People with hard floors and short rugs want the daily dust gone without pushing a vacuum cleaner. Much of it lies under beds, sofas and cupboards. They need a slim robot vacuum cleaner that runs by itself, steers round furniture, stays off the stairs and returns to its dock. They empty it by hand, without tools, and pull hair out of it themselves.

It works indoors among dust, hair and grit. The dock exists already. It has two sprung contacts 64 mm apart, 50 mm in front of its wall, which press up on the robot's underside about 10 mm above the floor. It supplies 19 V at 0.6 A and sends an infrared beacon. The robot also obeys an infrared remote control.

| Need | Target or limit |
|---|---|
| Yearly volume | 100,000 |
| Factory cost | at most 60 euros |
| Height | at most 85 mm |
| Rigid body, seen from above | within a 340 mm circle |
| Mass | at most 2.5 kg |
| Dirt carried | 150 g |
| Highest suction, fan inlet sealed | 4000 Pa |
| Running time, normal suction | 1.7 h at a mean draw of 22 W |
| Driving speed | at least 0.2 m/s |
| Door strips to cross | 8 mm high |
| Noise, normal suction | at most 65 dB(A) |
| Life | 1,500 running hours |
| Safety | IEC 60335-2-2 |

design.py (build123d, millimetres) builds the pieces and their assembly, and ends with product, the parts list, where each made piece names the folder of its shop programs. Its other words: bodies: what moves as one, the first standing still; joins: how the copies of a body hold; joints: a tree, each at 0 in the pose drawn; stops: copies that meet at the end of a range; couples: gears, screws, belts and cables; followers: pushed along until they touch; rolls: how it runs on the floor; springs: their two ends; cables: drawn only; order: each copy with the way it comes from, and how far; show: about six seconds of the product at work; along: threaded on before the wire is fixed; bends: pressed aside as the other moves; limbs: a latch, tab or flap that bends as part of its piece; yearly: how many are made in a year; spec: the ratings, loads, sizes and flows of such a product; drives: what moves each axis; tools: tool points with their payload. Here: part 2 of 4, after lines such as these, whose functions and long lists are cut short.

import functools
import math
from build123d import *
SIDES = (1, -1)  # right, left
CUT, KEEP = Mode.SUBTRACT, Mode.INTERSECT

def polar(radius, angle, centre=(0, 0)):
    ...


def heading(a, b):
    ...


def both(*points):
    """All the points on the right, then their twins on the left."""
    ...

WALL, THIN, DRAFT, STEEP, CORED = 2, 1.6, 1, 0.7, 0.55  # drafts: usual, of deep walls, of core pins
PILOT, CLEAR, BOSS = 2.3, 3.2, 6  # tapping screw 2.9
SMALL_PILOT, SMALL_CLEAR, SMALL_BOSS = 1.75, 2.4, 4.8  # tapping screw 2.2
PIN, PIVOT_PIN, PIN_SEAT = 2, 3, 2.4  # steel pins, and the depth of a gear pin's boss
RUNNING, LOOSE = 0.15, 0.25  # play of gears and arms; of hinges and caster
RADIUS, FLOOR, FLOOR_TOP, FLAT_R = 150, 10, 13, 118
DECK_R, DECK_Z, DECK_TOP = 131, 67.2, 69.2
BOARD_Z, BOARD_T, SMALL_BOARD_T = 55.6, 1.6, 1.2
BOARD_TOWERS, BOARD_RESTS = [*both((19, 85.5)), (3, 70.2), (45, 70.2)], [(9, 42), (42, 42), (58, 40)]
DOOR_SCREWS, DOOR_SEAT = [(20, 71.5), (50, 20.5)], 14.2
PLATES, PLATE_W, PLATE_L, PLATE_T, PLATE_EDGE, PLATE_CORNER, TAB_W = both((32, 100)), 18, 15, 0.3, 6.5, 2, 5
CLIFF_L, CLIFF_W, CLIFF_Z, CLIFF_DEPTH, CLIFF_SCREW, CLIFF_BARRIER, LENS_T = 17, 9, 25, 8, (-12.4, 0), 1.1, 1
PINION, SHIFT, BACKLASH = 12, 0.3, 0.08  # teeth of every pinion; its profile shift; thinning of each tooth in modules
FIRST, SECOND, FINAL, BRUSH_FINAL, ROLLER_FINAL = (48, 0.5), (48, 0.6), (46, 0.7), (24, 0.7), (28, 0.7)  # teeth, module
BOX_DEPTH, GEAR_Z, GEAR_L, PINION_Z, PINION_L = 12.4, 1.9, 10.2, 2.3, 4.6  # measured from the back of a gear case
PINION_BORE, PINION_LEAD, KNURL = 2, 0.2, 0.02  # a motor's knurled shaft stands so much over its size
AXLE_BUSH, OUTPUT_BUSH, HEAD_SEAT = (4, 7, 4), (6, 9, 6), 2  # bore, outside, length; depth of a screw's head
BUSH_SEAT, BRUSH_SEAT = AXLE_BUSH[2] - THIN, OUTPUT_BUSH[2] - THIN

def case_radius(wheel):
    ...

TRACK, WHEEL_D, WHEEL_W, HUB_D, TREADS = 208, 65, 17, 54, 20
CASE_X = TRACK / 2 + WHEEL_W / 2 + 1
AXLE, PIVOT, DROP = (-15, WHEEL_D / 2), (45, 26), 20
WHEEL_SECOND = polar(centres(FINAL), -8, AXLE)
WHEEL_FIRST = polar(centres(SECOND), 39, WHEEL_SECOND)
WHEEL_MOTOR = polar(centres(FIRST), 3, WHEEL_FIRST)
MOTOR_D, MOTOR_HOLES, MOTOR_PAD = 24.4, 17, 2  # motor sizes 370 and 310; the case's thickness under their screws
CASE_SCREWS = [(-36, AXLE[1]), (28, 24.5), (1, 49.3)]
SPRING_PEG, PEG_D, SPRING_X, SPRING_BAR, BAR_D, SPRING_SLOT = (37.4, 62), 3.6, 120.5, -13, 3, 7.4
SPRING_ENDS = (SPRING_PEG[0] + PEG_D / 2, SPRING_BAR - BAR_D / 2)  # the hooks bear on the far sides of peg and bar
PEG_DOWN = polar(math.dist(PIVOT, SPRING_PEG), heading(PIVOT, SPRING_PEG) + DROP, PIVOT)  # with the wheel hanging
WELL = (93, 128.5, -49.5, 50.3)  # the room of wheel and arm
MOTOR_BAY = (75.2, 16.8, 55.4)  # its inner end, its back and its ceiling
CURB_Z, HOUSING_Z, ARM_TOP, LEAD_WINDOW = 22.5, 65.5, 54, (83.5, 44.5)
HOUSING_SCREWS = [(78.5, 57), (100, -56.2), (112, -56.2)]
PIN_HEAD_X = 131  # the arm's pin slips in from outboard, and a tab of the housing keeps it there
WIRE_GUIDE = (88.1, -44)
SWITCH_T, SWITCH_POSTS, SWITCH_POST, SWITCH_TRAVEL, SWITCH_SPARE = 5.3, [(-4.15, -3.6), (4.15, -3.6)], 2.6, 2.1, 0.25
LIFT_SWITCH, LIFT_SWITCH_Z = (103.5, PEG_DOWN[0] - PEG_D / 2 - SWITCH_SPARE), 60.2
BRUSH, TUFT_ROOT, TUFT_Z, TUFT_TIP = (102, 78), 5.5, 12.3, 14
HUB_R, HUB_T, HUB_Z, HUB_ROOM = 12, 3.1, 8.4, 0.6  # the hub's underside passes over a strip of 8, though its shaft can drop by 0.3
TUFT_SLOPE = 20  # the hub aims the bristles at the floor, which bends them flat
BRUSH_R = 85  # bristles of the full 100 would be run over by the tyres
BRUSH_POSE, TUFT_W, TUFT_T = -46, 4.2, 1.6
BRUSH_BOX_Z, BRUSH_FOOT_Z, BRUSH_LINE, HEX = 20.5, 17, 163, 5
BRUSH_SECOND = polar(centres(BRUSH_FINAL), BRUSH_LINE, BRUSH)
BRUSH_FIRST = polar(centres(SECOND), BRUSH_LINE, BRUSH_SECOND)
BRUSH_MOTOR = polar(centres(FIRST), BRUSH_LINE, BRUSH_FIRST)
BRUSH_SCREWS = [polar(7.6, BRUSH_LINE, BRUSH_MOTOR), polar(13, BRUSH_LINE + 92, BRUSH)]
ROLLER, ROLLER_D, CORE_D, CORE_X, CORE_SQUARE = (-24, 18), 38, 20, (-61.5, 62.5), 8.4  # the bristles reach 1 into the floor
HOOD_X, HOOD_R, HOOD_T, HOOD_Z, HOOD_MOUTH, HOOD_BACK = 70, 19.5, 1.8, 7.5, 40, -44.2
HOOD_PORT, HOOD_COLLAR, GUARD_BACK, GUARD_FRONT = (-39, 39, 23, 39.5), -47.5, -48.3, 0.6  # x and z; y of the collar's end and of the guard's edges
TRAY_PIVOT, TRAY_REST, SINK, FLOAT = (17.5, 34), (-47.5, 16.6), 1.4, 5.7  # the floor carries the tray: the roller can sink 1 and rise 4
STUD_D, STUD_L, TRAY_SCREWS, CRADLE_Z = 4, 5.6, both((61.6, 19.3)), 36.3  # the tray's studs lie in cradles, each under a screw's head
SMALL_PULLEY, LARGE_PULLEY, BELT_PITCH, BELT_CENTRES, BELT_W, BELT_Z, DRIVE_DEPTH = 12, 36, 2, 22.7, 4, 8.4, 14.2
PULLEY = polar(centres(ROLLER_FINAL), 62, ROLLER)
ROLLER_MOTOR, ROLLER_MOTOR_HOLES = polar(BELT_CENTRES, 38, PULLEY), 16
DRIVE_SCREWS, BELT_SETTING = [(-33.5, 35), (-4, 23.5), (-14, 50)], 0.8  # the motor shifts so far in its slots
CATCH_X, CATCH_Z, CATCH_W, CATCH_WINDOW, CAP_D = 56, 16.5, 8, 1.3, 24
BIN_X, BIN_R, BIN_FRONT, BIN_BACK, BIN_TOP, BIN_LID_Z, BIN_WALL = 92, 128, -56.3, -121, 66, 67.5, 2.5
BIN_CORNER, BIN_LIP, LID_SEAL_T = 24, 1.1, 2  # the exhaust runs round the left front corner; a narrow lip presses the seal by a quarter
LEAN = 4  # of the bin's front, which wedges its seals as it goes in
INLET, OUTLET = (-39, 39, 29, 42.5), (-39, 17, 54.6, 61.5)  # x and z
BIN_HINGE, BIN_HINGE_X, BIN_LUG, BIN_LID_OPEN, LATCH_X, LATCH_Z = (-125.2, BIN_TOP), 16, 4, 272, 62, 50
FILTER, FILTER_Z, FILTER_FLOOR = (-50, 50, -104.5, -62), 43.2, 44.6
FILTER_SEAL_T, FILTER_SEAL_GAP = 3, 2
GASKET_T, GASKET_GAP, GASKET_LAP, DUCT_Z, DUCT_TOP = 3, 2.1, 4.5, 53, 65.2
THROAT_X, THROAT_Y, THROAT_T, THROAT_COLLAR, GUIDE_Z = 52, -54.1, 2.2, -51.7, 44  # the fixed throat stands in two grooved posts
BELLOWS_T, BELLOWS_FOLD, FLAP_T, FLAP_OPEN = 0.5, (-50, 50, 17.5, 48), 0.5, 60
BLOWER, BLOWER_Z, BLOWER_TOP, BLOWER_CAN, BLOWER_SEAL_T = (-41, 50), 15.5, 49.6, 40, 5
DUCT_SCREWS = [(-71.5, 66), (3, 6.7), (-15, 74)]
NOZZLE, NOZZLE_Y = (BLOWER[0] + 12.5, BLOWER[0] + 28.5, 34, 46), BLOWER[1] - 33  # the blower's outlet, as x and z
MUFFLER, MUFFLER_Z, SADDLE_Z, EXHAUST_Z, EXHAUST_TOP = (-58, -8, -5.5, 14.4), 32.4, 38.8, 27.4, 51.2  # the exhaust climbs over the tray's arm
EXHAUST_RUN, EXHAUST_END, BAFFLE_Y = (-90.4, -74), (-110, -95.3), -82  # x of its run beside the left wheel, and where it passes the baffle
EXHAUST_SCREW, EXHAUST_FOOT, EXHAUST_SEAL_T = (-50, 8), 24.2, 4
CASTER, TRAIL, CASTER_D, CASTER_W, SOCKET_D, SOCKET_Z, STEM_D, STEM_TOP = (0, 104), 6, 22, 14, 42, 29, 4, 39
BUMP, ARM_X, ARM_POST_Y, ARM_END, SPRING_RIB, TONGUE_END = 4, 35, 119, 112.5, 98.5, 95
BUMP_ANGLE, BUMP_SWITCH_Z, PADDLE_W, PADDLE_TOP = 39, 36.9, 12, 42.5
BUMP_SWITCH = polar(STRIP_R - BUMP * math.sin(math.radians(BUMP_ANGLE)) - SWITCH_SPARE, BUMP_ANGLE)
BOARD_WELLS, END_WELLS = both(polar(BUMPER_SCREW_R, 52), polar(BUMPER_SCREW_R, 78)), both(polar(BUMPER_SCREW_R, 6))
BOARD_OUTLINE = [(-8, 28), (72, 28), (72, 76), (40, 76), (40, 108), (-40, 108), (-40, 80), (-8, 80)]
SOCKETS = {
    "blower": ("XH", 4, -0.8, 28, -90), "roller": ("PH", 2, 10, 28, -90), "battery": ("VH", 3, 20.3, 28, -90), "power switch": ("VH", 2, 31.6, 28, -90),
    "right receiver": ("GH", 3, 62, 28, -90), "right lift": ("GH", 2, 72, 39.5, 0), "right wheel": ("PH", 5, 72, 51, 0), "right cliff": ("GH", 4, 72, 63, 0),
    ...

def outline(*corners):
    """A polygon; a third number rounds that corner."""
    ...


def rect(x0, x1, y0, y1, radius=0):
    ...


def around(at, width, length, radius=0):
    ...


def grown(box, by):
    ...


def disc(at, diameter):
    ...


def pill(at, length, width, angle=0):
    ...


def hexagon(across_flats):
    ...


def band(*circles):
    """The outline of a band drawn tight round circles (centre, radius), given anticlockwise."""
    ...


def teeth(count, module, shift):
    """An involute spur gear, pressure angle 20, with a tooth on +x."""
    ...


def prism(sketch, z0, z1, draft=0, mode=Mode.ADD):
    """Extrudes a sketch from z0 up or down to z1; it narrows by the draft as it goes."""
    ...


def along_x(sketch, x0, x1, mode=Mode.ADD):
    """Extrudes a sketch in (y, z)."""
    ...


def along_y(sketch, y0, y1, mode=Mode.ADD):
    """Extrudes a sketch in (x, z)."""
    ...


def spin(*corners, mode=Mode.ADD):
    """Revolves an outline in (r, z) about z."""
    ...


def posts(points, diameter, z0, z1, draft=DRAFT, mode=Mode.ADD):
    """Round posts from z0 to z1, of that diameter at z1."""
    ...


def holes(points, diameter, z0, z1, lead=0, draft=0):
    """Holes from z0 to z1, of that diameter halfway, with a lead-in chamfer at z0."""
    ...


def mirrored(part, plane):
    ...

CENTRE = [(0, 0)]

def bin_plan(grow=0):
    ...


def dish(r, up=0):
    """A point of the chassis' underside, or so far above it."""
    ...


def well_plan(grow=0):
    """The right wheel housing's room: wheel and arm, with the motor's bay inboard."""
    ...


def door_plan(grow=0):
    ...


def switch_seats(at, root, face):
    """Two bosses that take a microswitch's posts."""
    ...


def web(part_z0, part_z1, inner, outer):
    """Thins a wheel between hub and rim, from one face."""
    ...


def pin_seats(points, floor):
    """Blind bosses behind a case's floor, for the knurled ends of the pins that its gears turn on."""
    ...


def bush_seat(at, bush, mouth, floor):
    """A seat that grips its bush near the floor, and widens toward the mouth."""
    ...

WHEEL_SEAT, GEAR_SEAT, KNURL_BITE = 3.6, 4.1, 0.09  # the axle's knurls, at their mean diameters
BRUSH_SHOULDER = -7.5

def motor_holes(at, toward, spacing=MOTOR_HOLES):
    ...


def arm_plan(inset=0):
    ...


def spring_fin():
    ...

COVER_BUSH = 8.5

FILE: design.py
def make_gear_case_right():
    sleeve_end = WELL[0] + 1.7 - CASE_X
    with BuildPart() as part:
        prism(arm_plan(-0.1), 0, BOX_DEPTH, 0.6)
        prism(spring_fin(), 0, THIN)
        prism(rect(SPRING_BAR - 3, SPRING_BAR + 3, ARM_TOP - 3, ARM_TOP + 0.05), 0, BOX_DEPTH, 0.6)  # rests against the housing's cheeks
        prism(arm_plan(THIN), BOX_DEPTH, THIN, 0.6, CUT)
        posts([SPRING_PEG], PEG_D, THIN, BOX_DEPTH + THIN - 0.2, 0.5)  # holds the spring, and bears in the cover too
        posts([SPRING_PEG], PEG_D, 0, LIFT_SWITCH[0] - 2 - CASE_X, 0.5)  # presses the lift switch and stops the hanging wheel
        posts([PIVOT], 7, THIN, BOX_DEPTH, 0.5)
        posts([PIVOT], 7, 0, sleeve_end, 0.5)
        posts(motor_holes(WHEEL_MOTOR, WHEEL_FIRST), 7.6, THIN, MOTOR_PAD)
        posts(CASE_SCREWS, SMALL_BOSS, THIN, BOX_DEPTH - 2.2)
        posts([AXLE], 10.2, 0, -BUSH_SEAT - 1)
        bush_seat(AXLE, AXLE_BUSH, THIN, -BUSH_SEAT)
        holes([AXLE], 5, -BUSH_SEAT, -BUSH_SEAT - 1)
        holes([PIVOT], PIVOT_PIN + RUNNING, sleeve_end, 0, 0.3)  # the pin bears here and in the cover
        posts([PIVOT], PIVOT_PIN + RUNNING, BOX_DEPTH, sleeve_end + 3, 0.6, CUT)
        holes(CASE_SCREWS, SMALL_PILOT, BOX_DEPTH - 2.2, THIN, 0.3, CORED)
        pin_seats([WHEEL_FIRST, WHEEL_SECOND], THIN)
        holes([WHEEL_MOTOR], 6.5, 0, THIN)
        holes(motor_holes(WHEEL_MOTOR, WHEEL_FIRST), CLEAR, 0, MOTOR_PAD)
    return part.part


def make_gear_cover_right():
    top = BOX_DEPTH + THIN
    with BuildPart() as part:
        prism(arm_plan(), BOX_DEPTH, top)
        prism(spring_fin(), BOX_DEPTH, top)
        posts(CASE_SCREWS, 7.4, BOX_DEPTH, BOX_DEPTH - 2.2)
        posts([AXLE], 9.8, BOX_DEPTH, COVER_BUSH)
        holes([AXLE], AXLE_BUSH[1] - 0.05, COVER_BUSH, COVER_BUSH + AXLE_BUSH[2], 0.3)
        holes(CASE_SCREWS, 4.6, top, top - HEAD_SEAT)
        holes(CASE_SCREWS, SMALL_CLEAR, top, BOX_DEPTH - 2.2)
        holes([WHEEL_FIRST, WHEEL_SECOND], PIN + 0.05, BOX_DEPTH, top, 0.3)
        holes([PIVOT], PIVOT_PIN + RUNNING, top, BOX_DEPTH, 0.3)
        holes([SPRING_PEG], PEG_D + RUNNING, BOX_DEPTH, top, 0.3)
    return part.part


def make_gear_case_left():
    return mirrored(make_gear_case_right(), Plane.XY)


def make_gear_cover_left():
    return mirrored(make_gear_cover_right(), Plane.XY)


AXLE_STEPS = [(WHEEL_SEAT, -17, -3.7), (3.95, -3.5, 1.7), (GEAR_SEAT, 1.9, 8.2), (3.95, 8.4, 12.1)]  # wheel seat, journal, gear seat, journal
AXLE_PROFILE = [(0, -17), (1.5, -17), (1.8, -16.6), *[(d / 2, z) for d, z0, z1 in AXLE_STEPS for z in (z0, z1)][1:-1], (3.95 / 2, 11.8), (1.7, 12.1), (0, 12.1)]


def make_axle():
    with BuildPart() as part:
        spin(*AXLE_PROFILE)
    return part.part


def make_wheel_hub():
    half, rim = WHEEL_W / 2, HUB_D / 2
    with BuildPart() as part:
        spin((0, -half + 0.6), (4.1, -half + 0.6), (4.3, -1), (rim - 2, -1), (rim - 1.7, -half), (rim - 0.2, -half), (rim, 0), (rim - 0.2, half), (rim - 1.7, half),
             (rim - 2, 1), (7.7, 1), (7.5, half), (6.3, half), (6.1, 1), (4.3, 1), (4.1, 5.7), (0, 5.7))  # the inner ring keeps hair from the bush
        with PolarLocations(0, 6):
            prism(rect(4, rim - 1.4, -0.7, 0.7), -1, -half + 1.5, DRAFT)
        holes(CENTRE, WHEEL_SEAT - KNURL_BITE, 5.7, -half + 0.6)
        posts(CENTRE, WHEEL_SEAT - KNURL_BITE, 5.7, 0.5, 2, CUT)  # lead-in
    return part.part


def make_tyre():
    half, rim, tread = WHEEL_W / 2, HUB_D / 2, WHEEL_D / 2
    with BuildPart() as part:
        spin((rim, 0), (rim - 0.2, -half), (tread - 0.4, -half, 1), (tread, 0), (tread - 0.4, half, 1), (rim - 0.2, half))
        for side in SIDES:  # two staggered rows of notches
            with PolarLocations(0, TREADS, start_angle=(2 + side) * 90 / TREADS):
                prism(outline((tread - 2, -1.4), (tread + 1, -2.3), (tread + 1, 2.3), (tread - 2, 1.4)), side * half, side * 0.6, 1.5, CUT)
    return part.part


def housing_room():
    with BuildPart() as part:
        prism(well_plan(), CURB_Z, HOUSING_Z, STEEP)
        prism(rect(60, WELL[0] + 0.7, 0, 60), HOUSING_Z + 1, MOTOR_BAY[2], STEEP, CUT)
        prism(rect(WELL[1] - 2, PIN_HEAD_X + 1.5, PIVOT[0] - 5.2, WELL[3] + 3), CURB_Z, PIVOT[1] + 4.4, DRAFT)  # clear of the pin's head and lugs
        prism(rect(PIN_HEAD_X, PIN_HEAD_X + 5, PIVOT[0] - 4, PIVOT[0] + 4), CURB_Z, PIVOT[1] - 1.5, DRAFT)
        prism(rect(WELL[0] - 2.4, WELL[0] + 2, WELL[3] - 1, WELL[3] + 3), CURB_Z, PIVOT[1] + 4.4, DRAFT)
    return part.part


ROOF_Z, SWITCH_LEAD = HOUSING_Z + THIN, (WELL[0] - 0.6, 9.5)


def spring_slot():
    """The opening in the roof through which the spring is hooked on; the deck covers it."""
    with BuildPart() as part:
        prism(rect(SPRING_X - SPRING_SLOT / 2, SPRING_X + SPRING_SLOT / 2, SPRING_BAR - 9, SPRING_PEG[0] + 7, 1), ROOF_Z, SPRING_PEG[1], DRAFT)
    return part.part


def drop_stop():
    face, foot = PEG_DOWN[0] - PEG_D / 2 - 0.02, PEG_DOWN[1] - 2
    with BuildPart() as part:
        prism(rect(CASE_X - 2.6, CASE_X - 0.4, face - 22, face), HOUSING_Z, foot, 0.5)
        along_x(outline((face + 1, foot), (face + 1, HOUSING_Z), (face - 21, HOUSING_Z), (face - 8, foot)), CASE_X - 4, CASE_X, KEEP)
    return part.part


def wheel_housing():
    with BuildPart() as part:
        prism(well_plan(WALL), CURB_Z, ROOF_Z, STEEP)
        prism(rect(60, WELL[0] + 0.7 - WALL, 0, 60), ROOF_Z + 1, MOTOR_BAY[2] + THIN, STEEP, CUT)
        for x, y in HOUSING_SCREWS:
            prism(pill((x, y - math.copysign(1, y)), 9.4, 7.4, 90), CURB_Z, CURB_Z + WALL)
        prism(rect(WELL[1], PIN_HEAD_X + 3.2, PIVOT[0] - 2.6, PIVOT[0] + 2.6), CURB_Z, PIVOT[1] + 6.2, DRAFT)  # tab over the pin's head
        add(housing_room(), mode=CUT)
        # Two cheeks that the raised arm rests against, and between them the bar for the spring's hook
        for side in SIDES:
            prism(rect(SPRING_X + side * 3.45, SPRING_X + side * 5.6, SPRING_BAR - 4, SPRING_BAR + 4), HOUSING_Z, ARM_TOP, 0.5)
        add(spring_slot(), mode=CUT)
        along_x(disc((SPRING_BAR, SPRING_PEG[1]), BAR_D), SPRING_X - 4.5, SPRING_X + 4.5)
        prism(around((TRACK / 2, AXLE[0]), WHEEL_W + 2, 24, 2), HOUSING_Z, ROOF_Z, mode=CUT)  # room for grit on the tread
        # The rib that stops the hanging arm, the lift switch beside it, and ways for the plugs of switch and motor
        add(drop_stop())
        switch_seats(LIFT_SWITCH, HOUSING_Z, LIFT_SWITCH_Z)
        prism(around(SWITCH_LEAD, 7, 6), ROOF_Z, SPRING_PEG[1] - 4, DRAFT, CUT)
        prism(around(LEAD_WINDOW, 14, 8, 1.5), MOTOR_BAY[2], MOTOR_BAY[2] + THIN, mode=CUT)
        holes(HOUSING_SCREWS, CLEAR, CURB_Z, CURB_Z + WALL)
    return part.part


def make_wheel_housing_right():
    with BuildPart() as part:
        prism(rect(WIRE_GUIDE[0] - 4.6, WELL[0], WIRE_GUIDE[1] - 1.2, WIRE_GUIDE[1] + 1.2), CURB_Z, ROOF_Z - 0.6, 0.5)  # fork for the rear receiver's lead
        prism(around(WIRE_GUIDE, 5, 6), ROOF_Z, ROOF_Z - 7, DRAFT, CUT)
        add(wheel_housing())
    return part.part


def make_wheel_housing_left():
    return mirrored(wheel_housing(), Plane.YZ)


def coil(outer, wire, length):
    with BuildPart() as part:
        spin((outer / 2 - wire, 0), (outer / 2, 0), (outer / 2, length), (outer / 2 - wire, length))
    return part.part


WHEEL_SPRING = (6.5, 0.7, round(SPRING_ENDS[0] - SPRING_ENDS[1], 1))  # outside, wire, fitted length inside the hooks
BUMPER_SPRING = (5.2, 0.4, ARM_END - SPRING_RIB)


def make_wheel_spring():
    return coil(*WHEEL_SPRING)


def make_bumper_spring():
    return coil(*BUMPER_SPRING)


# ---- Side brush drives


def brush_plan(inset=0):
    circles = [(BRUSH, case_radius(BRUSH_FINAL)), (BRUSH_SECOND, case_radius(SECOND)), (BRUSH_MOTOR, 13), (BRUSH_SECOND, case_radius(SECOND)), (BRUSH_SCREWS[1], 4.8)]
    return band(*[(at, radius - inset) for at, radius in circles])


def make_brush_case_right():
    foot = BRUSH_FOOT_Z - BRUSH_BOX_Z
    with BuildPart() as part:
        prism(brush_plan(-0.1), 0, BOX_DEPTH, 0.6)
        prism(brush_plan(THIN), BOX_DEPTH, THIN, 0.6, CUT)
        posts(BRUSH_SCREWS, 6.4, 0, foot)
        posts([BRUSH], 12, 0, -BRUSH_SEAT - 1)
        bush_seat(BRUSH, OUTPUT_BUSH, THIN, -BRUSH_SEAT)
        holes([BRUSH], 6.6, -BRUSH_SEAT, -BRUSH_SEAT - 1)
        holes(BRUSH_SCREWS, CLEAR, foot, 0, 0, DRAFT)
        holes(BRUSH_SCREWS, CLEAR, THIN, 0, 0, DRAFT)
        pin_seats([BRUSH_FIRST, BRUSH_SECOND], THIN)
    return part.part


def make_brush_cover_right():
    top = BOX_DEPTH + THIN
    with BuildPart() as part:
        prism(brush_plan(), BOX_DEPTH, top)
        with Locations(Location(BUMP_SWITCH, BUMP_ANGLE - 90)):  # carries the bump switch
            prism(pill((0, SWITCH_POSTS[0][1]), 14.4, 6), BOX_DEPTH, top)
            switch_seats((0, 0), top, BUMP_SWITCH_Z - BRUSH_BOX_Z)
        posts(BRUSH_SCREWS, 5.4, BOX_DEPTH, THIN, STEEP)
        holes(BRUSH_SCREWS, PILOT, THIN, BOX_DEPTH, 0.3, CORED)
        holes([BRUSH_FIRST, BRUSH_SECOND], PIN + 0.05, BOX_DEPTH, top, 0.3)
        holes([BRUSH_MOTOR], 6.5, BOX_DEPTH, top)
        holes(motor_holes(BRUSH_MOTOR, BRUSH_FIRST), 2.2, BOX_DEPTH, top)
    return part.part


def make_brush_case_left():
    return mirrored(make_brush_case_right(), Plane.YZ)


def make_brush_cover_left():
    return mirrored(make_brush_cover_right(), Plane.YZ)


# ---- Side brushes

BRUSH_SCREW_Z = 10.3


def tuft_line(r, up=0):
    """A point (r, z) of a straight tuft's middle, or so far above it."""
    return r, TUFT_Z + up - (r - TUFT_ROOT) * math.tan(math.radians(TUFT_SLOPE))


def sloping(r0, r1, height):
    """A section in (r, z) along a straight tuft."""
    return outline(tuft_line(r0, -height / 2), tuft_line(r1, -height / 2), tuft_line(r1, height / 2), tuft_line(r0, height / 2))


def make_bristle_tuft():
    """A straight bundle of nylon bristles, as the floor bends it and fans it out."""
    low, high, half, tip = -TUFT_T / 2, TUFT_T / 2, TUFT_W / 2, BRUSH_R - 0.3
    knee = TUFT_ROOT + (TUFT_Z + low - 0.05) / math.tan(math.radians(TUFT_SLOPE))
    with BuildPart() as part:
        along_y(outline(tuft_line(TUFT_ROOT, low), (*tuft_line(knee, low), 105), (tip, 0.05), (tip, 0.75), (*tuft_line(knee + 1, high), 115), tuft_line(TUFT_ROOT, high)), -10, 10)
        prism(outline((TUFT_ROOT - 1, -half), (HUB_R + 9, -half), (tip, -TUFT_TIP / 2), (tip, TUFT_TIP / 2), (HUB_R + 9, half), (TUFT_ROOT - 1, half)), 0, 15, mode=KEEP)
        for spread in (-0.6, -0.2, 0.2, 0.6):
            prism(outline((48, spread * 3.8), (tip + 1, spread * TUFT_TIP / 2 - 0.3), (tip + 1, spread * TUFT_TIP / 2 + 0.3)), 0, 10, mode=CUT)
    return part.part


def make_brush_hub():
    top, skin = BRUSH_BOX_Z + GEAR_Z + BRUSH_SHOULDER, HUB_T / 2 - THIN
    with BuildPart() as hollow:  # leaves three ribs, which hold the tufts
        spin((4.6, HUB_Z), (HUB_R - 1.4, HUB_Z), tuft_line(HUB_R - 1.6, skin), tuft_line(4.8, skin))
        with PolarLocations(0, 3):
            prism(rect(-1, HUB_R, -3.4, 3.4), top, HUB_Z - 1, DRAFT, CUT)
    with BuildPart() as part:
        spin((0, HUB_Z), (HUB_R, HUB_Z), tuft_line(HUB_R - 0.1, HUB_T / 2), tuft_line(4.6, HUB_T / 2), (4.4, top), (0, top))
        add(hollow.part, mode=CUT)
        with PolarLocations(0, 3):
            along_y(sloping(TUFT_ROOT, HUB_R + 1, TUFT_T), -TUFT_W / 2, TUFT_W / 2, CUT)
        prism(hexagon(HEX + 0.1), top, BRUSH_SCREW_Z + 1, 0.5, CUT)
        holes(CENTRE, 4.8, HUB_Z, BRUSH_SCREW_Z)
        holes(CENTRE, SMALL_CLEAR, HUB_Z, BRUSH_SCREW_Z + 2)
    return part.part


# ---- Roller module


def arch(radius, foot=HOOD_Z):
    """The hood's section in (y, z): half a circle on flaring legs."""
    with BuildSketch() as sketch:
        with BuildLine():
            front, back = polar(radius, DRAFT, ROLLER), polar(radius, 180 - DRAFT, ROLLER)
            flare = (front[1] - foot) * math.tan(math.radians(DRAFT))
            ThreePointArc(front, polar(radius, 90, ROLLER), back)
            Polyline(back, (back[0] - flare, foot), (front[0] + flare, foot), front)
        make_face()
    return sketch.sketch


def hood_mouth(grow):
    """The passage from the roller up to the hood's port."""
    crown = ROLLER[1] + HOOD_R - 0.3 + grow
    with BuildPart() as part:
        prism(rect(-HOOD_MOUTH - grow, HOOD_MOUTH + grow, HOOD_BACK - grow, ROLLER[0]), HOOD_Z, 50, DRAFT)
        along_x(outline((ROLLER[0], 0), (ROLLER[0], crown), (-64, crown + 6), (-64, 0)), -50, 50, KEEP)
    return part.part


def port_plan(port, grow=0):
    return rect(*grown(port, grow), 2 + grow)


def catch_places():
    """The guard's four catches: each is drawn on the hood's front wall, and turned about the roller's middle."""
    return [Location((side * CATCH_X, ROLLER[0]), angle) for side in SIDES for angle in (0, 180)]


LEDGE_Y = HOOD_R + HOOD_T + 1.1


def make_roller_hood():
    stop_y, stop_z = polar(62.6, 180 - math.degrees(math.asin((DUCT_Z - TRAY_PIVOT[1]) / 62.6)) + FLOAT, TRAY_PIVOT)
    with BuildPart() as part:
        along_x(arch(HOOD_R + HOOD_T), -HOOD_X, HOOD_X)
        add(hood_mouth(HOOD_T))
        along_y(port_plan(HOOD_PORT, THIN), HOOD_COLLAR, HOOD_BACK)  # the bellows' collar
        prism(rect(-20, 0, stop_y - 0.1, stop_y + 1.6), HOOD_PORT[3], stop_z, DRAFT)  # meets the duct when the tray is up
        with Locations(*catch_places()):
            prism(rect(-CATCH_W / 2 - 1, CATCH_W / 2 + 1, HOOD_R + 0.6, LEDGE_Y), HOOD_Z, CATCH_Z, 0.5)
        along_x(arch(HOOD_R), -HOOD_X, HOOD_X, CUT)
        add(hood_mouth(0), mode=CUT)
        along_y(port_plan(HOOD_PORT), HOOD_COLLAR, HOOD_BACK + 2, CUT)
    return part.part


def end_plate():
    """What both ends of the tray have: the plate, its arm with the pivot's stud, a lip that enters the hood, and a peg that rests on the chassis."""
    prism(arch(HOOD_R + HOOD_T), 0, HOOD_T)
    prism(band((TRAY_PIVOT, 4), ((-9, 30), 4), ((-7, 19), 4)), 0, HOOD_T)
    prism(band((TRAY_REST, 3.4), ((-40, TRAY_REST[1]), 5)), 0, HOOD_T)
    with BuildSketch() as lip:
        add(arch(HOOD_R - 0.1, HOOD_Z + 1))
        add(arch(HOOD_R - 1.4), mode=CUT)
    prism(lip.sketch, 0, -2)
    posts([TRAY_REST], 4, HOOD_T, 10, 0.5)
    posts([TRAY_PIVOT], STUD_D, 0, -STUD_L, 0.5)


def block_plan(grow=0):
    return outline(*[(ROLLER[0] + side * (5 + grow), z, r) for side, z, r in ((-1, HOOD_Z, 0), (1, HOOD_Z, 0), (1, ROLLER[1] + 5 + grow, 3), (-1, ROLLER[1] + 5 + grow, 3))])


def make_idle_plate():
    with BuildPart() as part:
        end_plate()
        prism(block_plan(0.1), 0, HOOD_T, mode=CUT)
        mirror(about=Plane.XY, mode=Mode.REPLACE)
    return part.part


def drive_plan(inset=0):
    circles = [(ROLLER, case_radius(ROLLER_FINAL)), (DRIVE_SCREWS[1], 4.2), (ROLLER_MOTOR, 12.6), (DRIVE_SCREWS[2], 4.2), (DRIVE_SCREWS[0], 4.2)]
    return band(*[(at, radius - inset) for at, radius in circles])


def make_drive_case():
    seat = HOOD_T - OUTPUT_BUSH[2]
    with BuildPart() as part:
        end_plate()
        prism(drive_plan(), 0, DRIVE_DEPTH, 0.6)
        prism(drive_plan(THIN + 0.2), DRIVE_DEPTH, HOOD_T, 0.6, CUT)
        posts(DRIVE_SCREWS, SMALL_BOSS, HOOD_T, DRIVE_DEPTH, STEEP)
        posts([ROLLER], 12, 0, seat - 1)
        bush_seat(ROLLER, OUTPUT_BUSH, HOOD_T, seat)
        holes([ROLLER], 6.6, seat, seat - 1)
        holes(DRIVE_SCREWS, SMALL_PILOT, DRIVE_DEPTH, HOOD_T, 0.3, CORED)
        pin_seats([PULLEY], HOOD_T)
        for at, width in zip([ROLLER_MOTOR, *motor_holes(ROLLER_MOTOR, PULLEY, ROLLER_MOTOR_HOLES)], (8.1, 2.7, 2.7)):  # slots, to set the belt
            prism(pill(at, width + BELT_SETTING, width, heading(PULLEY, ROLLER_MOTOR)), 0, HOOD_T, mode=CUT)
    return part.part


def make_drive_cover():
    top = DRIVE_DEPTH + THIN
    with BuildPart() as part:
        prism(drive_plan(0.2), DRIVE_DEPTH, top)
        posts([PULLEY], 5, DRIVE_DEPTH, DRIVE_DEPTH - 1.1)
        posts([polar(2, heading(PULLEY, ROLLER), ROLLER)], 2.4, DRIVE_DEPTH, 7.1)  # keeps the roller gear in
        holes([PULLEY], PIN + 0.05, DRIVE_DEPTH - 1.1, top, 0.3)
        holes(DRIVE_SCREWS, SMALL_CLEAR, DRIVE_DEPTH, top)
    return part.part


def pulley_radius(count):
    return count * BELT_PITCH / (2 * math.pi) - 0.254  # GT2 belt


def pulley_teeth(count):
    with BuildSketch() as sketch:
        Circle(pulley_radius(count))
        with PolarLocations(pulley_radius(count) - 0.2, count):
            Circle(0.56, mode=CUT)
    return sketch.sketch


PULLEY_FLANGE = BELT_Z - 1.3


def make_large_pulley():
    radius, top = pulley_radius(LARGE_PULLEY), BELT_Z + BELT_W + 0.4
    with BuildPart() as part:
        prism(teeth(PINION, ROLLER_FINAL[1], SHIFT), HOOD_T + 0.3, PULLEY_FLANGE)
        posts(CENTRE, 2 * radius + 1.6, PULLEY_FLANGE, BELT_Z - 0.2, 0)
        prism(pulley_teeth(LARGE_PULLEY), BELT_Z - 0.2, top)
        web(top, BELT_Z + 0.4, 2.8, radius - 2.4)
        holes(CENTRE, PIN + RUNNING, HOOD_T + 0.3, top, 0.3)
    return part.part


def make_small_pulley():
    top = BELT_Z + BELT_W + 0.2
    with BuildPart() as part:
        prism(pulley_teeth(SMALL_PULLEY), BELT_Z - 1, top)
        posts(CENTRE, 2 * pulley_radius(SMALL_PULLEY) + 2, top, top + 1, 0)
        holes(CENTRE, ROLLER_CAN[3] + KNURL - KNURL_BITE, BELT_Z - 1, top + 1, 0.3)
    return part.part


def make_belt():
    with BuildPart() as part:
        for over, mode in ((0.65, Mode.ADD), (0.02, CUT)):
            prism(band((PULLEY, pulley_radius(LARGE_PULLEY) + over), (ROLLER_MOTOR, pulley_radius(SMALL_PULLEY) + over)), BELT_Z, BELT_Z + BELT_W, mode=mode)
    return part.part


def dovetail(play=0):
    root, rim = CORE_D / 2 - 3 - play, CORE_D / 2
    return [(rim + 0.3, 1.1 + play), (rim - 1, 1.1 + play), (root, 2 + play), (root, -2 - play), (rim - 1, -1.1 - play), (rim + 0.3, -1.1 - play)]


def core_section():
    with BuildSketch() as sketch:
        Circle(CORE_D / 2)
        with PolarLocations(0, 4):
            add(outline(*dovetail(0.05)), mode=CUT)
        with PolarLocations(7.2, 4, start_angle=45):
            Circle(1.3, mode=CUT)
        Rectangle(CORE_SQUARE, CORE_SQUARE, mode=CUT)
    return sketch.sketch


def make_roller_core():
    with BuildPart() as part:
        prism(core_section(), *CORE_X)
    return part.part


BLADE = [*dovetail(), (ROLLER_D / 2 - 0.3, -0.5), (ROLLER_D / 2 - 0.3, 0.5)]


def make_roller_blade():
    with BuildPart() as part:
        prism(outline(*BLADE), *CORE_X)
    return part.part


def make_bristle_strip():
    tufts, tip = 15, ROLLER_D / 2
    with BuildPart() as part:
        prism(outline(*dovetail()), *CORE_X)
        with Locations(*[(0, 0, CORE_X[0] + (k + 0.5) * (CORE_X[1] - CORE_X[0]) / tufts) for k in range(tufts)]):
            along_y(outline((CORE_D / 2, -1.2), (tip, -3), (tip, 3), (CORE_D / 2, 1.2)), -1, 1)
    return part.part


def roller_cap():
    """A flange that keeps hair from the bearing and is welded to the core, and a square plug that centres it."""
    posts(CENTRE, CAP_D, 0, WALL, 0)
    prism(around((0, 0), CORE_SQUARE - 0.1, CORE_SQUARE - 0.1, 0.8), 0, -9, 0.5)


def make_drive_cap():
    with BuildPart() as part:
        roller_cap()
        prism(hexagon(HEX + 0.2), WALL, -9, 0.5, CUT)
    return part.part


def make_idle_cap():
    with BuildPart() as part:
        roller_cap()
        holes(CENTRE, PIVOT_PIN, WALL, -9, 0.3)
    return part.part


BLOCK_X = -73.6


def make_bearing_block():
    with BuildPart() as part:
        prism(block_plan(), 0, 3.4, 0.5)
        posts([ROLLER], 7, 3.4, CORE_X[0] - WALL - 0.3 - BLOCK_X)
        holes([ROLLER], PIVOT_PIN + RUNNING, CORE_X[0] - WALL - 0.3 - BLOCK_X, 0, 0.3)
    return part.part


GUARD_Z, GUARD_OPENING, RAMP_FOOT, RAMP_ANGLE, RAMP_L = HOOD_Z - HOOD_T, 17.6, -40.6, 118, 6
BARB = (LEDGE_Y - 0.7, LEDGE_Y + 0.1, CATCH_Z - 0.15)  # its tip, the arm's inner face, its root
BARB_RISE = 1  # its underside is a ramp, so that a firm pull frees the guard


def barb_core(rise=0):
    """The window and the room under a catch's barb."""
    tip, face, barb_z = BARB
    with BuildPart() as part:
        prism(rect(-CATCH_W / 2 - 0.2, CATCH_W / 2 + 0.2, face - CATCH_WINDOW, face + 0.15), GUARD_Z, barb_z + rise, STEEP)
    return part.part


def make_roller_guard():
    tip, face, barb_z = BARB
    foot = (RAMP_FOOT, GUARD_Z)
    crest = polar(RAMP_L, RAMP_ANGLE, foot)
    with BuildPart() as ramp:  # carries the scraper
        along_x(outline(foot, crest, (HOOD_BACK, crest[1]), (HOOD_BACK, GUARD_Z)), -HOOD_MOUTH, HOOD_MOUTH)
        prism(rect(-HOOD_MOUTH + 0.15, HOOD_MOUTH - 0.15, HOOD_BACK + 0.15, -30), GUARD_Z, 30, DRAFT, KEEP)
    with BuildPart() as catch:
        along_x(outline((face, HOOD_Z), (face + 1.5, HOOD_Z), (face + 1.1, barb_z + 3.6), (face + 0.2, barb_z + 3.6), (tip, barb_z + BARB_RISE + 0.4), (tip, barb_z + BARB_RISE), (face, barb_z)), -CATCH_W, CATCH_W)
        prism(rect(-CATCH_W / 2, CATCH_W / 2, 15, 30), HOOD_Z, 22, DRAFT, KEEP)
    with BuildPart() as part:
        prism(rect(BLOCK_X - 2.2, HOOD_X - 0.2, GUARD_BACK, GUARD_FRONT, 2), GUARD_Z, HOOD_Z)
        prism(rect(CORE_X[0] - 4, CORE_X[1] + 3.5, ROLLER[0] - GUARD_OPENING, ROLLER[0] + GUARD_OPENING, 2), GUARD_Z, HOOD_Z, mode=CUT)
        add(ramp.part)
        with Locations(*[Location((0, ROLLER[0]), angle) for angle in (0, 180)]):  # rigid lugs locate it in the hood's corners; the catches only hold it up
            for side in SIDES:
                prism(rect(side * 63, side * (HOOD_X - 2.1), GUARD_OPENING + 0.2, HOOD_R + 0.08), HOOD_Z, HOOD_Z + 3.5, DRAFT)
        prism(rect(BLOCK_X - 2.2, BLOCK_X - 0.1, ROLLER[0] - 6, ROLLER[0] + 6), HOOD_Z, ROLLER[1] + 3, DRAFT)  # keeps the bearing block in
        with Locations(*catch_places()):
            add(catch.part)
            add(barb_core(), mode=CUT)
    return part.part


SCRAPER = (76, 12, 1)


def make_scraper():
    with BuildPart() as part:
        prism(rect(0, SCRAPER[1], -SCRAPER[0] / 2, SCRAPER[0] / 2, 1), 0, SCRAPER[2])
    return part.part


# ---- Bin, filters and duct


def bin_body(inset):
    """The bin, or its room: it narrows downward and follows the chassis' dish."""
    with BuildPart() as part:
        prism(bin_plan(-inset), BIN_TOP, FLOOR, DRAFT)
        spin((0, FLOOR_TOP + inset), (FLAT_R - 1 - inset / 4, FLOOR_TOP + inset), dish(135, 3.3 + inset), (135, 70), (0, 70), mode=KEEP)
        along_x(outline((bin_face(0) - inset, 0), (0, 0), (0, 70), (bin_face(70) - inset, 70)), -100, 100, CUT)
    return part.part


def bin_face(z):
    """Where the bin's leaning front lies at that height."""
    return BIN_FRONT - (BIN_TOP - z) * math.tan(math.radians(LEAN))


def behind_face(ahead):
    """As (y, z), all that lies behind a face so far ahead of the bin's front."""
    return outline((bin_face(0) + ahead, 0), (bin_face(70) + ahead, 70), (-80, 70), (-80, 0))


def make_throat():
    """The fixed plate that the bin's gasket seals on; its collar takes the bellows."""
    with BuildPart() as part:
        along_y(port_plan(INLET, THIN), BIN_FRONT - 4, THROAT_COLLAR)
        along_x(behind_face(GASKET_GAP), -THROAT_X, THROAT_X, CUT)
        prism(around((0, THROAT_Y), 2 * THROAT_X, THROAT_T), DUCT_Z - 0.2, FLOOR_TOP, 0.5)
        along_y(port_plan(INLET), BIN_FRONT - 4, THROAT_COLLAR, CUT)
    return part.part


FOLD_AT = -(HOOD_COLLAR + THROAT_COLLAR) / 2

def make_bellows():
    front, back, t = grown(HOOD_PORT, THIN), grown(INLET, THIN), BELLOWS_T
    start, first, second, end = -HOOD_COLLAR - 1.5, -HOOD_COLLAR, -THROAT_COLLAR, -THROAT_COLLAR + 1.2
    outside = [(front, start), (front, first - t), (BELLOWS_FOLD, FOLD_AT - t), (BELLOWS_FOLD, FOLD_AT + t), (back, second + t), (back, end)]
    inside = [(front, start), (front, first), (BELLOWS_FOLD, FOLD_AT), (back, second), (back, end)]
    with BuildPart() as part:
        for sections, grow, mode in ((outside, t, Mode.ADD), (inside, 0, CUT)):
            loft([Pos(0, 0, z) * rect(*grown(box, grow), 2 + THIN + grow) for box, z in sections], ruled=True, mode=mode)
    return part.part


KNUCKLE, FLAP = 2.5, (INLET[0] - 3, INLET[1] + 3, INLET[2] - 2.5, INLET[3] + 5.5)


def make_inlet_flap():
    """Hangs behind the inlet from its glued top edge: suction lifts it, and it falls shut on the dirt."""
    with BuildPart() as part:
        prism(rect(*FLAP, 2), 0, FLAP_T)
    return part.part


def make_bin():
    inner = BIN_FRONT - BIN_WALL
    with BuildPart() as room:
        add(bin_body(BIN_WALL))
        for side in SIDES:  # ribs that carry and guide the filter tray
            prism(rect(side * 43.8, side * 46.2, inner - 12, inner + 1), FLOOR, FILTER_Z, 0.5, CUT)
            prism(rect(side * (FILTER[1] - 0.2), side * (FILTER[1] + 2.2), inner - 9, inner + 1), FLOOR, BIN_TOP - 3, 0.5, CUT)
            prism(rect(side * 23.7, side * 26.3, BIN_BACK, FILTER[2] + 4.5), FLOOR, FILTER_Z, 0.5, CUT)  # a ledge under its back
            prism(rect(side * 24.05, side * 25.95, BIN_BACK, FILTER[2] + 0.35), FILTER_Z, BIN_TOP - 6, DRAFT, CUT)  # takes its seal's thrust
    with BuildSketch() as rebate:
        add(bin_plan(-BIN_LIP))
        add(rect(OUTLET[0] - 7, OUTLET[1] + 7, inner - 4, 0), mode=CUT)
    with BuildPart() as part:
        add(bin_body(0))
        prism(rebate.sketch, BIN_TOP, BIN_TOP - 1, mode=CUT)
        for side in SIDES:
            for section in (disc(BIN_HINGE, 2 * KNUCKLE), rect(BIN_HINGE[0], BIN_BACK + 0.8, BIN_TOP - KNUCKLE, BIN_TOP)):
                along_x(section, side * BIN_HINGE_X, side * (BIN_HINGE_X + BIN_LUG))
            with Locations(*[(side * LATCH_X + x, 0) for x in (-2.4, 2.4)]):  # the latch catches under two ribs
                prism(rect(-1.1, 1.1, BIN_FRONT - 2, BIN_FRONT + 0.9), BIN_TOP - 1, LATCH_Z, 0.5)
        add(room.part, mode=CUT)
        along_x(disc(BIN_HINGE, PIN + LOOSE), -30, 30, CUT)
        for port in (INLET, OUTLET):
            along_y(rect(*port, 2), inner - 4, BIN_FRONT + 1, CUT)
    return part.part


GRIPS, BIN_LID_T, LATCH_W, LATCH_BEND = both((69, -80)), 1.8, 10, 4.5
LATCH = (BIN_FRONT + 0.05, BIN_FRONT + 1, LATCH_Z - 0.05)  # the barb's tip, the arm's inner face, the barb's top
LATCH_TAB = (LATCH[1] + 5.6, LATCH_Z - 9)  # the end of its finger tab, which flares from the wall


def grip_rooms(grow=0):
    with BuildPart() as part:
        with Locations(*GRIPS):
            prism(around((0, 0), 20 + 2 * grow, 22 + 2 * grow, 5 + grow), BIN_LID_Z + BIN_LID_T, BIN_LID_Z - 10 - grow, 3)
    return part.part


def latch_core():
    """The window and the room over the right latch's barb."""
    tip, face, barb_z = LATCH
    with BuildPart() as part:
        prism(rect(LATCH_X - LATCH_W / 2 - 0.2, LATCH_X + LATCH_W / 2 + 0.2, face - CATCH_WINDOW, face + 0.25), BIN_LID_Z + BIN_LID_T, barb_z, STEEP)
    return part.part


def latch_strip(section):
    """A section in (y, z), as wide as the right latch."""
    with BuildPart() as part:
        along_x(section, LATCH_X - LATCH_W, LATCH_X + LATCH_W)
        prism(rect(LATCH_X - LATCH_W / 2, LATCH_X + LATCH_W / 2, -70, -40), BIN_LID_Z + BIN_LID_T, LATCH_Z - 12, DRAFT, KEEP)
    return part.part


def knuckle(top):
    """The bin lid's hinge lug, as (y, z)."""
    y, z = BIN_HINGE
    with BuildSketch() as sketch:
        add(disc(BIN_HINGE, 2 * KNUCKLE))
        add(outline((y - KNUCKLE, z), (y + KNUCKLE, z), (y + KNUCKLE + 0.1, top), (y - KNUCKLE - 0.1, top)))
        add(rect(y, BIN_BACK + 1, BIN_LID_Z, top))
    return sketch.sketch


def make_bin_lid():
    tip, face, barb_z = LATCH
    top = BIN_LID_Z + BIN_LID_T
    latch = latch_strip(outline((face, top), (face + 1.95, top), (face + 2.18, barb_z - 2.4), LATCH_TAB, (LATCH_TAB[0] - 1.2, LATCH_TAB[1] - 0.7),
                                (face + 0.1, barb_z - 2.8), (tip, barb_z - 0.5), (tip, barb_z), (face, barb_z)))
    with BuildPart() as part:
        prism(bin_plan(), BIN_LID_Z, top)
        prism(rect(1 - BIN_HINGE_X, BIN_HINGE_X - 1, BIN_HINGE[0] + 1.4, BIN_BACK + 1), BIN_LID_Z, top)  # ties the hinge's lugs together
        for side in SIDES:
            prism(rect(side * (LATCH_X - 8.2), side * (LATCH_X + 8.2), BIN_FRONT - 2, face + 1.9, 1), BIN_LID_Z, top)
            along_x(knuckle(top), side * (BIN_HINGE_X - BIN_LUG - 0.2), side * (BIN_HINGE_X - 0.2))
            prism(pill((side * (FILTER[1] - 4), (FILTER[2] + FILTER[3]) / 2), 22, 1.6, 90), BIN_LID_Z, FILTER_TOP + 0.2, 0.5)  # holds the filter down
        add([latch, latch.mirror(Plane.YZ), grip_rooms(THIN)])
        add([grip_rooms(), latch_core(), latch_core().mirror(Plane.YZ)], mode=CUT)
        along_x(disc(BIN_HINGE, PIN), -30, 30, CUT)
    return part.part


def make_bin_lid_seal():
    with BuildSketch() as sketch:
        add(bin_plan())
        add(bin_plan(-3.5), mode=CUT)
        add(rect(FILTER[0] - 1, FILTER[1] + 1, FILTER[2] - 1, BIN_FRONT - 1, 3))
        add(rect(FILTER[0] + 3, FILTER[1] - 3, FILTER[2] + 3, FILTER[3] - 2.5, 2), mode=CUT)
    with BuildPart() as part:
        prism(sketch.sketch, 0, LID_SEAL_T)
    return part.part


def make_bin_gasket():
    with BuildPart() as part:
        for port in (INLET, OUTLET):  # two frames on two webs
            prism(port_plan(port, GASKET_LAP), 0, GASKET_T)
        for x in (OUTLET[0] + 4, OUTLET[1] - 4):
            prism(rect(x - 2, x + 2, INLET[3], OUTLET[2]), 0, GASKET_T)
        for port in (INLET, OUTLET):
            prism(port_plan(port), 0, GASKET_T, mode=CUT)
    return part.part


def filter_room():
    with BuildPart() as part:
        prism(rect(*grown(FILTER, -1.4), 1.6), BIN_TOP, FILTER_FLOOR, DRAFT)
        prism(rect(OUTLET[0], OUTLET[1], FILTER[3] - 4, FILTER[3] + 3), BIN_TOP, OUTLET[2], DRAFT)
    return part.part


def make_filter_tray():
    x0, x1, y0, y1 = grown(FILTER, -4.5)
    width = (x1 - x0 - 2 * 3) / 3
    with BuildPart() as part:
        prism(rect(*FILTER, 3), BIN_TOP, FILTER_Z, DRAFT)
        prism(rect(OUTLET[0] - 7, OUTLET[1] + 7, FILTER[3] - 6, BIN_FRONT - BIN_WALL - FILTER_SEAL_GAP), BIN_TOP, OUTLET[2] - 6, LEAN)  # carries the seal
        prism(rect(-12, 12, FILTER[2] - 7, FILTER[2] + 1, 0.5), BIN_TOP - THIN, BIN_TOP)  # finger tab
        add(filter_room(), mode=CUT)
        with Locations(*[(k * (width + 3), 0) for k in (-1, 0, 1)]):
            prism(rect(-width / 2, width / 2, y0, y1, 2), FILTER_Z, FILTER_FLOOR, mode=CUT)
    return part.part


def make_filter_seal():
    """Closes the gap between tray and bin round the outlet; the lid's seal closes its top."""
    with BuildPart() as part:
        prism(rect(OUTLET[0] - 5, OUTLET[1] + 5, OUTLET[2] - 5, BIN_TOP, 0.5), 0, FILTER_SEAL_T)
        prism(rect(*OUTLET[:3], BIN_TOP + 5, 1), 0, FILTER_SEAL_T, mode=CUT)
    return part.part


MESH_T, FOAM_T, PLEAT_T = 0.4, 2, 7
FILTER_TOP = FILTER_FLOOR + MESH_T + FOAM_T + PLEAT_T


def filter_pad(thickness, inset=1.85):
    with BuildPart() as part:
        prism(rect(*grown(FILTER, -inset), 1.6), 0, thickness)
    return part.part


def make_filter_foam():
    return filter_pad(FOAM_T)


def make_pleated_filter():
    x0, x1, y0, y1 = grown(FILTER, -4.7)
    folds = 22
    zigzag = [(x0 + k * (x1 - x0) / (2 * folds), 0.2 + k % 2 * (PLEAT_T - 1.6)) for k in range(2 * folds + 1)]
    with BuildPart() as part:
        add(filter_pad(PLEAT_T, 1.7))
        prism(rect(x0, x1, y0, y1), 0, PLEAT_T, mode=CUT)
        along_y(outline(*zigzag, *[(x, z + 1.2) for x, z in zigzag[::-1]]), y0, y1)
    return part.part


def duct_plan(inset=0, back=BIN_FRONT):
    with BuildSketch() as sketch:
        add(band(((OUTLET[0] + 2.5, -58), 4 - inset), ((OUTLET[1] - 0.5, -58), 4 - inset), (BLOWER, 21 - inset)))
        add(rect(-80, 40, back, 90), mode=KEEP)
    return sketch.sketch


def make_duct():
    with BuildPart() as part:
        prism(duct_plan(), DUCT_Z, DUCT_TOP, DRAFT)
        for at in DUCT_SCREWS:
            prism(band((at, 3.8), (polar(22, heading(at, (BLOWER[0] + 10, at[1] * 0.7)), at), 5)), DUCT_Z, DUCT_Z + THIN)
        prism(duct_plan(1.8, BIN_FRONT - 1), DUCT_TOP, DUCT_Z + THIN, DRAFT, CUT)
        along_x(behind_face(GASKET_GAP), -60, 60, CUT)
        holes([BLOWER], 29, DUCT_Z, DUCT_Z + THIN)
        holes(DUCT_SCREWS, CLEAR, DUCT_Z, DUCT_Z + THIN)
    return part.part


def make_duct_cover():
    mouth = bin_face(DUCT_TOP) + GASKET_GAP
    with BuildPart() as part:
        prism(duct_plan(0.2, mouth), DUCT_TOP, DUCT_TOP + THIN)
        prism(duct_plan(1.95, mouth), DUCT_TOP, DUCT_TOP - 1.2)
        prism(duct_plan(3.2, mouth + 1.4), DUCT_TOP, DUCT_TOP - 1.2, mode=CUT)
    return part.part


def exhaust_plan(inset=0, end=BAFFLE_Y - 1):
    """From the muffler behind the blower, over the tray's arm, along the left wheel and round the bin's corner to the baffle."""
    (neck, right, back, front), (x0, x1), (end0, end1), turn = MUFFLER, EXHAUST_RUN, EXHAUST_END, WELL[2] - WALL - 0.8
    with BuildSketch() as sketch:
        add(outline((right, front, 3.6), (x0, front, 8), (x0, turn, 4), (end0, turn, 12), (end0, end), (end1, end), (end1, BAFFLE_Y + 5, 12), (x1 - 11, BIN_FRONT - 4.7, 20),
                    (x1, BIN_FRONT + 0.9, 4), (x1, back - 6, 4), (neck - 8, back - 6, 6), (neck, back, 6), (right, back, 6)))
        if inset:
            offset(amount=-inset, kind=Kind.INTERSECTION)
    return sketch.sketch


def exhaust_body(inset):
    """The exhaust duct, or its room, which runs out at the baffle."""
    x, low, saddle, floor = EXHAUST_RUN[1] - inset, EXHAUST_Z + inset, SADDLE_Z + inset, MUFFLER_Z + inset
    with BuildPart() as part:
        prism(exhaust_plan(inset, BAFFLE_Y - 1 - 2 * inset), EXHAUST_TOP, low, DRAFT)
        along_y(outline((x - 1, low - 1), (x - 0.7, saddle), (MUFFLER[0] - 7 + inset / 2, saddle), (MUFFLER[0] + inset / 2, floor), (0, floor), (0, low - 1)), -30, 30, CUT)
    return part.part


def exhaust_inlet():
    with BuildPart() as part:
        prism(rect(NOZZLE[0] - 0.3, NOZZLE[1] + 0.3, MUFFLER[3] - 4, NOZZLE_Y), EXHAUST_TOP, NOZZLE[2] + 0.2, DRAFT)
    return part.part


def make_exhaust_duct():
    with BuildPart() as part:
        add(exhaust_body(0))
        posts([EXHAUST_SCREW], BOSS, MUFFLER_Z, EXHAUST_FOOT)
        holes([EXHAUST_SCREW], PILOT, EXHAUST_FOOT, MUFFLER_Z + 0.2, 0.4, CORED)
        add([exhaust_body(THIN), exhaust_inlet()], mode=CUT)
    return part.part


def make_exhaust_cover():
    top = EXHAUST_TOP + THIN
    with BuildPart() as part:
        prism(exhaust_plan(THIN + 0.15), EXHAUST_TOP, EXHAUST_TOP - 1)
        prism(exhaust_plan(THIN + 1.35), EXHAUST_TOP, EXHAUST_TOP - 1, mode=CUT)
        prism(exhaust_plan(), EXHAUST_TOP, top)
        prism(rect(NOZZLE[0] - 0.2, NOZZLE[1] + 0.2, MUFFLER[3] - WALL, MUFFLER[3]), EXHAUST_TOP, NOZZLE[3], DRAFT)  # closes the inlet's top
        prism(rect(*EXHAUST_END, BAFFLE_Y - 1, BAFFLE_Y + 1), top, DECK_Z - 0.5, DRAFT)  # closes the baffle's notch, and forks for the rear receiver's lead
        prism(around((sum(EXHAUST_END) / 2, BAFFLE_Y), 3.6, 4), DECK_Z, DECK_Z - 6, DRAFT, CUT)
    return part.part


def make_exhaust_seal():
    with BuildPart() as part:
        prism(rect(*grown(NOZZLE, EXHAUST_SEAL_T + 0.2), 2), 0, EXHAUST_SEAL_T)
        prism(rect(*NOZZLE, 1), 0, EXHAUST_SEAL_T, mode=CUT)
    return part.part


LINING_T = 3


def make_muffler_lining():
    with BuildPart() as part:
        prism(rect(*grown(MUFFLER, -3.6), 3), 0, LINING_T)
    return part.part


def make_blower_cup():
    with BuildPart() as part:
        radius, seat = BLOWER_CAN / 2, BLOWER_Z - FLOOR_TOP
        spin((radius - 6, 0), (radius + 2.5, 0), (radius + 2.5, seat + 5), (radius, seat + 5), (radius, seat), (radius - 6, seat))
    return part.part


def make_blower_seal():
    with BuildPart() as part:
        spin((16, 0), (21.2, 0), (21.2, BLOWER_SEAL_T), (16, BLOWER_SEAL_T))
    return part.part


# ---- Caster, battery door, charging plates and sensor cases

FORK_Z = 24
STEM_PROFILE = [(0, FORK_Z - 1.4), (3, FORK_Z - 1.4), (3.2, FORK_Z - 1.1), (3.2, FORK_Z), (STEM_D / 2, FORK_Z), (STEM_D / 2, STEM_TOP + 2.8), (1.7, STEM_TOP + 3.2), (0, STEM_TOP + 3.2)]
STEM_GROOVE = (3.3, STEM_TOP - 0.6, STEM_TOP)  # its grip ring closes into it when the caster is pulled out for cleaning


def make_caster_stem():
    diameter, low, high = STEM_GROOVE
    with BuildPart() as part:
        spin(*STEM_PROFILE)
        spin((diameter / 2, low), (STEM_D, low), (STEM_D, high), (diameter / 2, high), mode=CUT)
    return part.part


def make_caster_fork():
    axle, inner = (-TRAIL, CASTER_D / 2), CASTER_W / 2 + 0.3
    with BuildPart() as part:
        spin((0, FORK_Z), (SOCKET_D / 2 - 1.6, FORK_Z), (SOCKET_D / 2 - 1.6, FORK_Z + 3), (4.1, FORK_Z + 3), (4, SOCKET_Z), (0, SOCKET_Z))
        for side in SIDES:
            with BuildPart(mode=Mode.PRIVATE) as cheek:
                along_x(band((axle, 3.6), ((14, FORK_Z + 0.5), 1), ((-14, FORK_Z + 0.5), 1)), side * (inner - 1), side * (inner + 4))
                prism(rect(side * (inner - 0.15), side * (inner + 2.9), -20, 20), FORK_Z + 1, 5, 0.5, KEEP)
            add(cheek.part)
        along_x(disc(axle, PIN), -15, 15, CUT)
        holes(CENTRE, STEM_D - KNURL_BITE, FORK_Z, SOCKET_Z, 0.3)
    return part.part


def make_caster_roller():
    half, radius, bore = CASTER_W / 2, CASTER_D / 2, (PIN + LOOSE) / 2
    with BuildPart() as part:
        spin((bore, -half), (2.8, -half), (3, -1), (radius - 2.8, -1), (radius - 3, -half + 0.5), (radius - 1.1, -half + 0.5), (radius - 0.1, -2, 12), (radius, 0),
             (radius - 0.1, 2, 12), (radius - 1.1, half - 0.5), (radius - 3, half - 0.5), (radius - 2.8, 1), (3, 1), (2.8, half), (bore, half))
    return part.part


def make_battery_door():
    with BuildPart() as part:
        prism(door_plan(-0.3), FLOOR, FLOOR_TOP)
        posts(DOOR_SCREWS, 9.1, FLOOR, DOOR_SEAT)
        posts(DOOR_SCREWS, 6.2, FLOOR, DOOR_SEAT - THIN, mode=CUT)
        holes(DOOR_SCREWS, CLEAR, FLOOR, DOOR_SEAT)
    return part.part


TAB_FOLD = 2.2  # what lies on the floor's top once a tab is folded over


def plate_with_tabs(folded):
    """A charging plate from z = 0 up, with a tab at each end that passes through the floor."""
    t, end, over = PLATE_T, PLATE_L / 2, PLATE_T + FLOOR_TOP - FLOOR
    rise = over + t + TAB_FOLD + t * (3 * math.pi / 4 - 1)
    tail = [(end, over + t, 2 * t), (end - 2 * t - TAB_FOLD, over + t), (end - 2 * t - TAB_FOLD, over), (end - t, over, t)] if folded else [(end, rise - t), (end - t, rise - t)]
    with BuildPart() as part:
        along_x(outline((0, 0), (end, 0, 2 * t), *tail, (end - t, t, t), (0, t)), -TAB_W / 2, TAB_W / 2)
        mirror(about=Plane.XZ)
        prism(around((0, 0), PLATE_W, 2 * PLATE_EDGE, PLATE_CORNER), 0, t)
    return part.part


def make_charging_plate():
    return plate_with_tabs(True)


def cliff_chamber(side, inset=0):
    return rect(side * (CLIFF_BARRIER / 2 + inset), side * (CLIFF_L / 2 - 1.2 - inset), -CLIFF_W / 2 + 1.2 + inset, CLIFF_W / 2 - 1.2 - inset)


def cliff_room():
    with BuildPart() as part:
        for side in SIDES:  # emitter and receiver, with a light barrier between them
            prism(cliff_chamber(side), 1.2, -CLIFF_DEPTH, DRAFT)
    return part.part


def make_cliff_lens():
    """Closes one chamber at the level of the underside, where it can be wiped."""
    with BuildPart() as part:
        prism(rect(CLIFF_BARRIER / 2 + 0.15, CLIFF_L / 2 - 0.4, -CLIFF_W / 2 + 0.4, CLIFF_W / 2 - 0.4, 0.6), 0, -LENS_T)
        prism(cliff_chamber(1, 0.25), 0, 0.5)
    return part.part


def make_cliff_case():
    with BuildPart() as part:
        prism(around((0, 0), CLIFF_L - LOOSE, CLIFF_W - LOOSE, 1), 0, -CLIFF_DEPTH, DRAFT)
        prism(around((0, 0), CLIFF_BARRIER + 0.1, CLIFF_W - 0.8), -CLIFF_DEPTH, -CLIFF_DEPTH - LENS_T)  # the barrier runs on between the lenses
        prism(around((0, 0), CLIFF_L + 2.6, CLIFF_W + 2.6, 2), 0, 1.2)
        prism(pill((CLIFF_SCREW[0] + 2, 0), 9.6, 5.6), 0, 1.2)
        add(cliff_room(), mode=CUT)
        holes([CLIFF_SCREW], SMALL_CLEAR, 0, 1.2)
    return part.part


# ---- Circuit boards, bare


def board(sketch, thickness, screws=(), diameter=0):
    with BuildPart() as part:
        prism(sketch, 0, thickness)
        if screws:
            holes(screws, diameter, 0, thickness)
    return part.part


POWER_PIN, POWER_PIN_ROW = 1.7, 13.4  # holes for the pins of a JST VH socket, so far behind its mouth


def make_main_board():
    with BuildPart() as part:
        add(board(outline(*[(x, y, 1.5) for x, y in BOARD_OUTLINE]), BOARD_T, BOARD_TOWERS, CLEAR))
        for series, ways, x, y, facing in (SOCKETS["battery"], SOCKETS["power switch"]):
            with GridLocations(SERIES[series][0], 0, ways, 1):
                holes([(x, y + POWER_PIN_ROW)], POWER_PIN, 0, BOARD_T)
    return part.part


SENSOR_ARC = (135, 144.5, 49)  # inner and outer radius; the angle at which it begins


def make_bumper_board():
    inner, outer, start = SENSOR_ARC
    with BuildSketch() as sketch:
        with BuildLine():
            for radius in (inner, outer):
                CenterArc((0, 0), radius, start, 180 - 2 * start)
            for angle in (start, 180 - start):
                Line(polar(inner, angle), polar(outer, angle))
        make_face()
    return board(sketch.sketch, SMALL_BOARD_T, BOARD_WELLS, SMALL_CLEAR)


CLIFF_BOARD, RECEIVER_BOARD = (-9.5, 9.5, -5.5, 5.5), (-15, 15, -5.6, 5.6)


def make_cliff_board():
    return board(rect(*CLIFF_BOARD, 1.5), SMALL_BOARD_T)


def make_receiver_board():
    return board(rect(*RECEIVER_BOARD, 1.5), SMALL_BOARD_T, CENTRE, CLEAR)


# ---- Bought parts


def make_tapping_screw(d, length, washer=0):
    head = round(1.9 * d, 1)
    with BuildPart() as part:
        spin((0, -length), (0.1 * d, -length), (d / 2, 0.8 * d - length), (d / 2, 0), (head / 2, 0), (head / 2, 0.48 * d), (head / 3, 0.83 * d), (0, 0.83 * d))
        if washer:
            posts(CENTRE, washer, 0, 0.8, 0)
        with PolarLocations(0, 2, angular_range=180):
            prism(around((0, 0), d, d / 4), 0.83 * d, 0.35 * d, mode=CUT)
    return part.part


def make_machine_screw(d, length, head, height, washer, washer_t):
    """With a captive washer, whose underside is z = 0."""
    tip, top = washer_t - length, washer_t + height
    with BuildPart() as part:
        spin((0, tip), (0.38 * d, tip), (d / 2, tip + 0.12 * d), (d / 2, 0), (washer / 2, 0), (washer / 2, washer_t), (head / 2, washer_t), (head / 2, top - 0.55 * height), (0.29 * head, top), (0, top))
        with PolarLocations(0, 2, angular_range=180):
            prism(around((0, 0), d, d / 4), top, top - 0.6 * height, mode=CUT)
    return part.part


MOTOR_SCREWS = {"Wheel": (3, 6, 5.6, 2.4, 6.4, 0.5), "Roller": (2.5, 5, 5, 2.1, 5.5, 0.5), "Brush": (2, 5, 4, 1.6, 5, 0.3)}


def make_knurled_pin(d, length, knurl):
    crest = (d + KNURL_BITE) / 2  # the knurl stands 0.2 over the pin, and is drawn at its mean diameter
    with BuildPart() as part:
        spin((0, 0), (0.4 * d, 0), (crest, 0.3), (crest, knurl - 0.1), (d / 2, knurl), (d / 2, length - d / 10), (0.4 * d, length), (0, length))
    return part.part
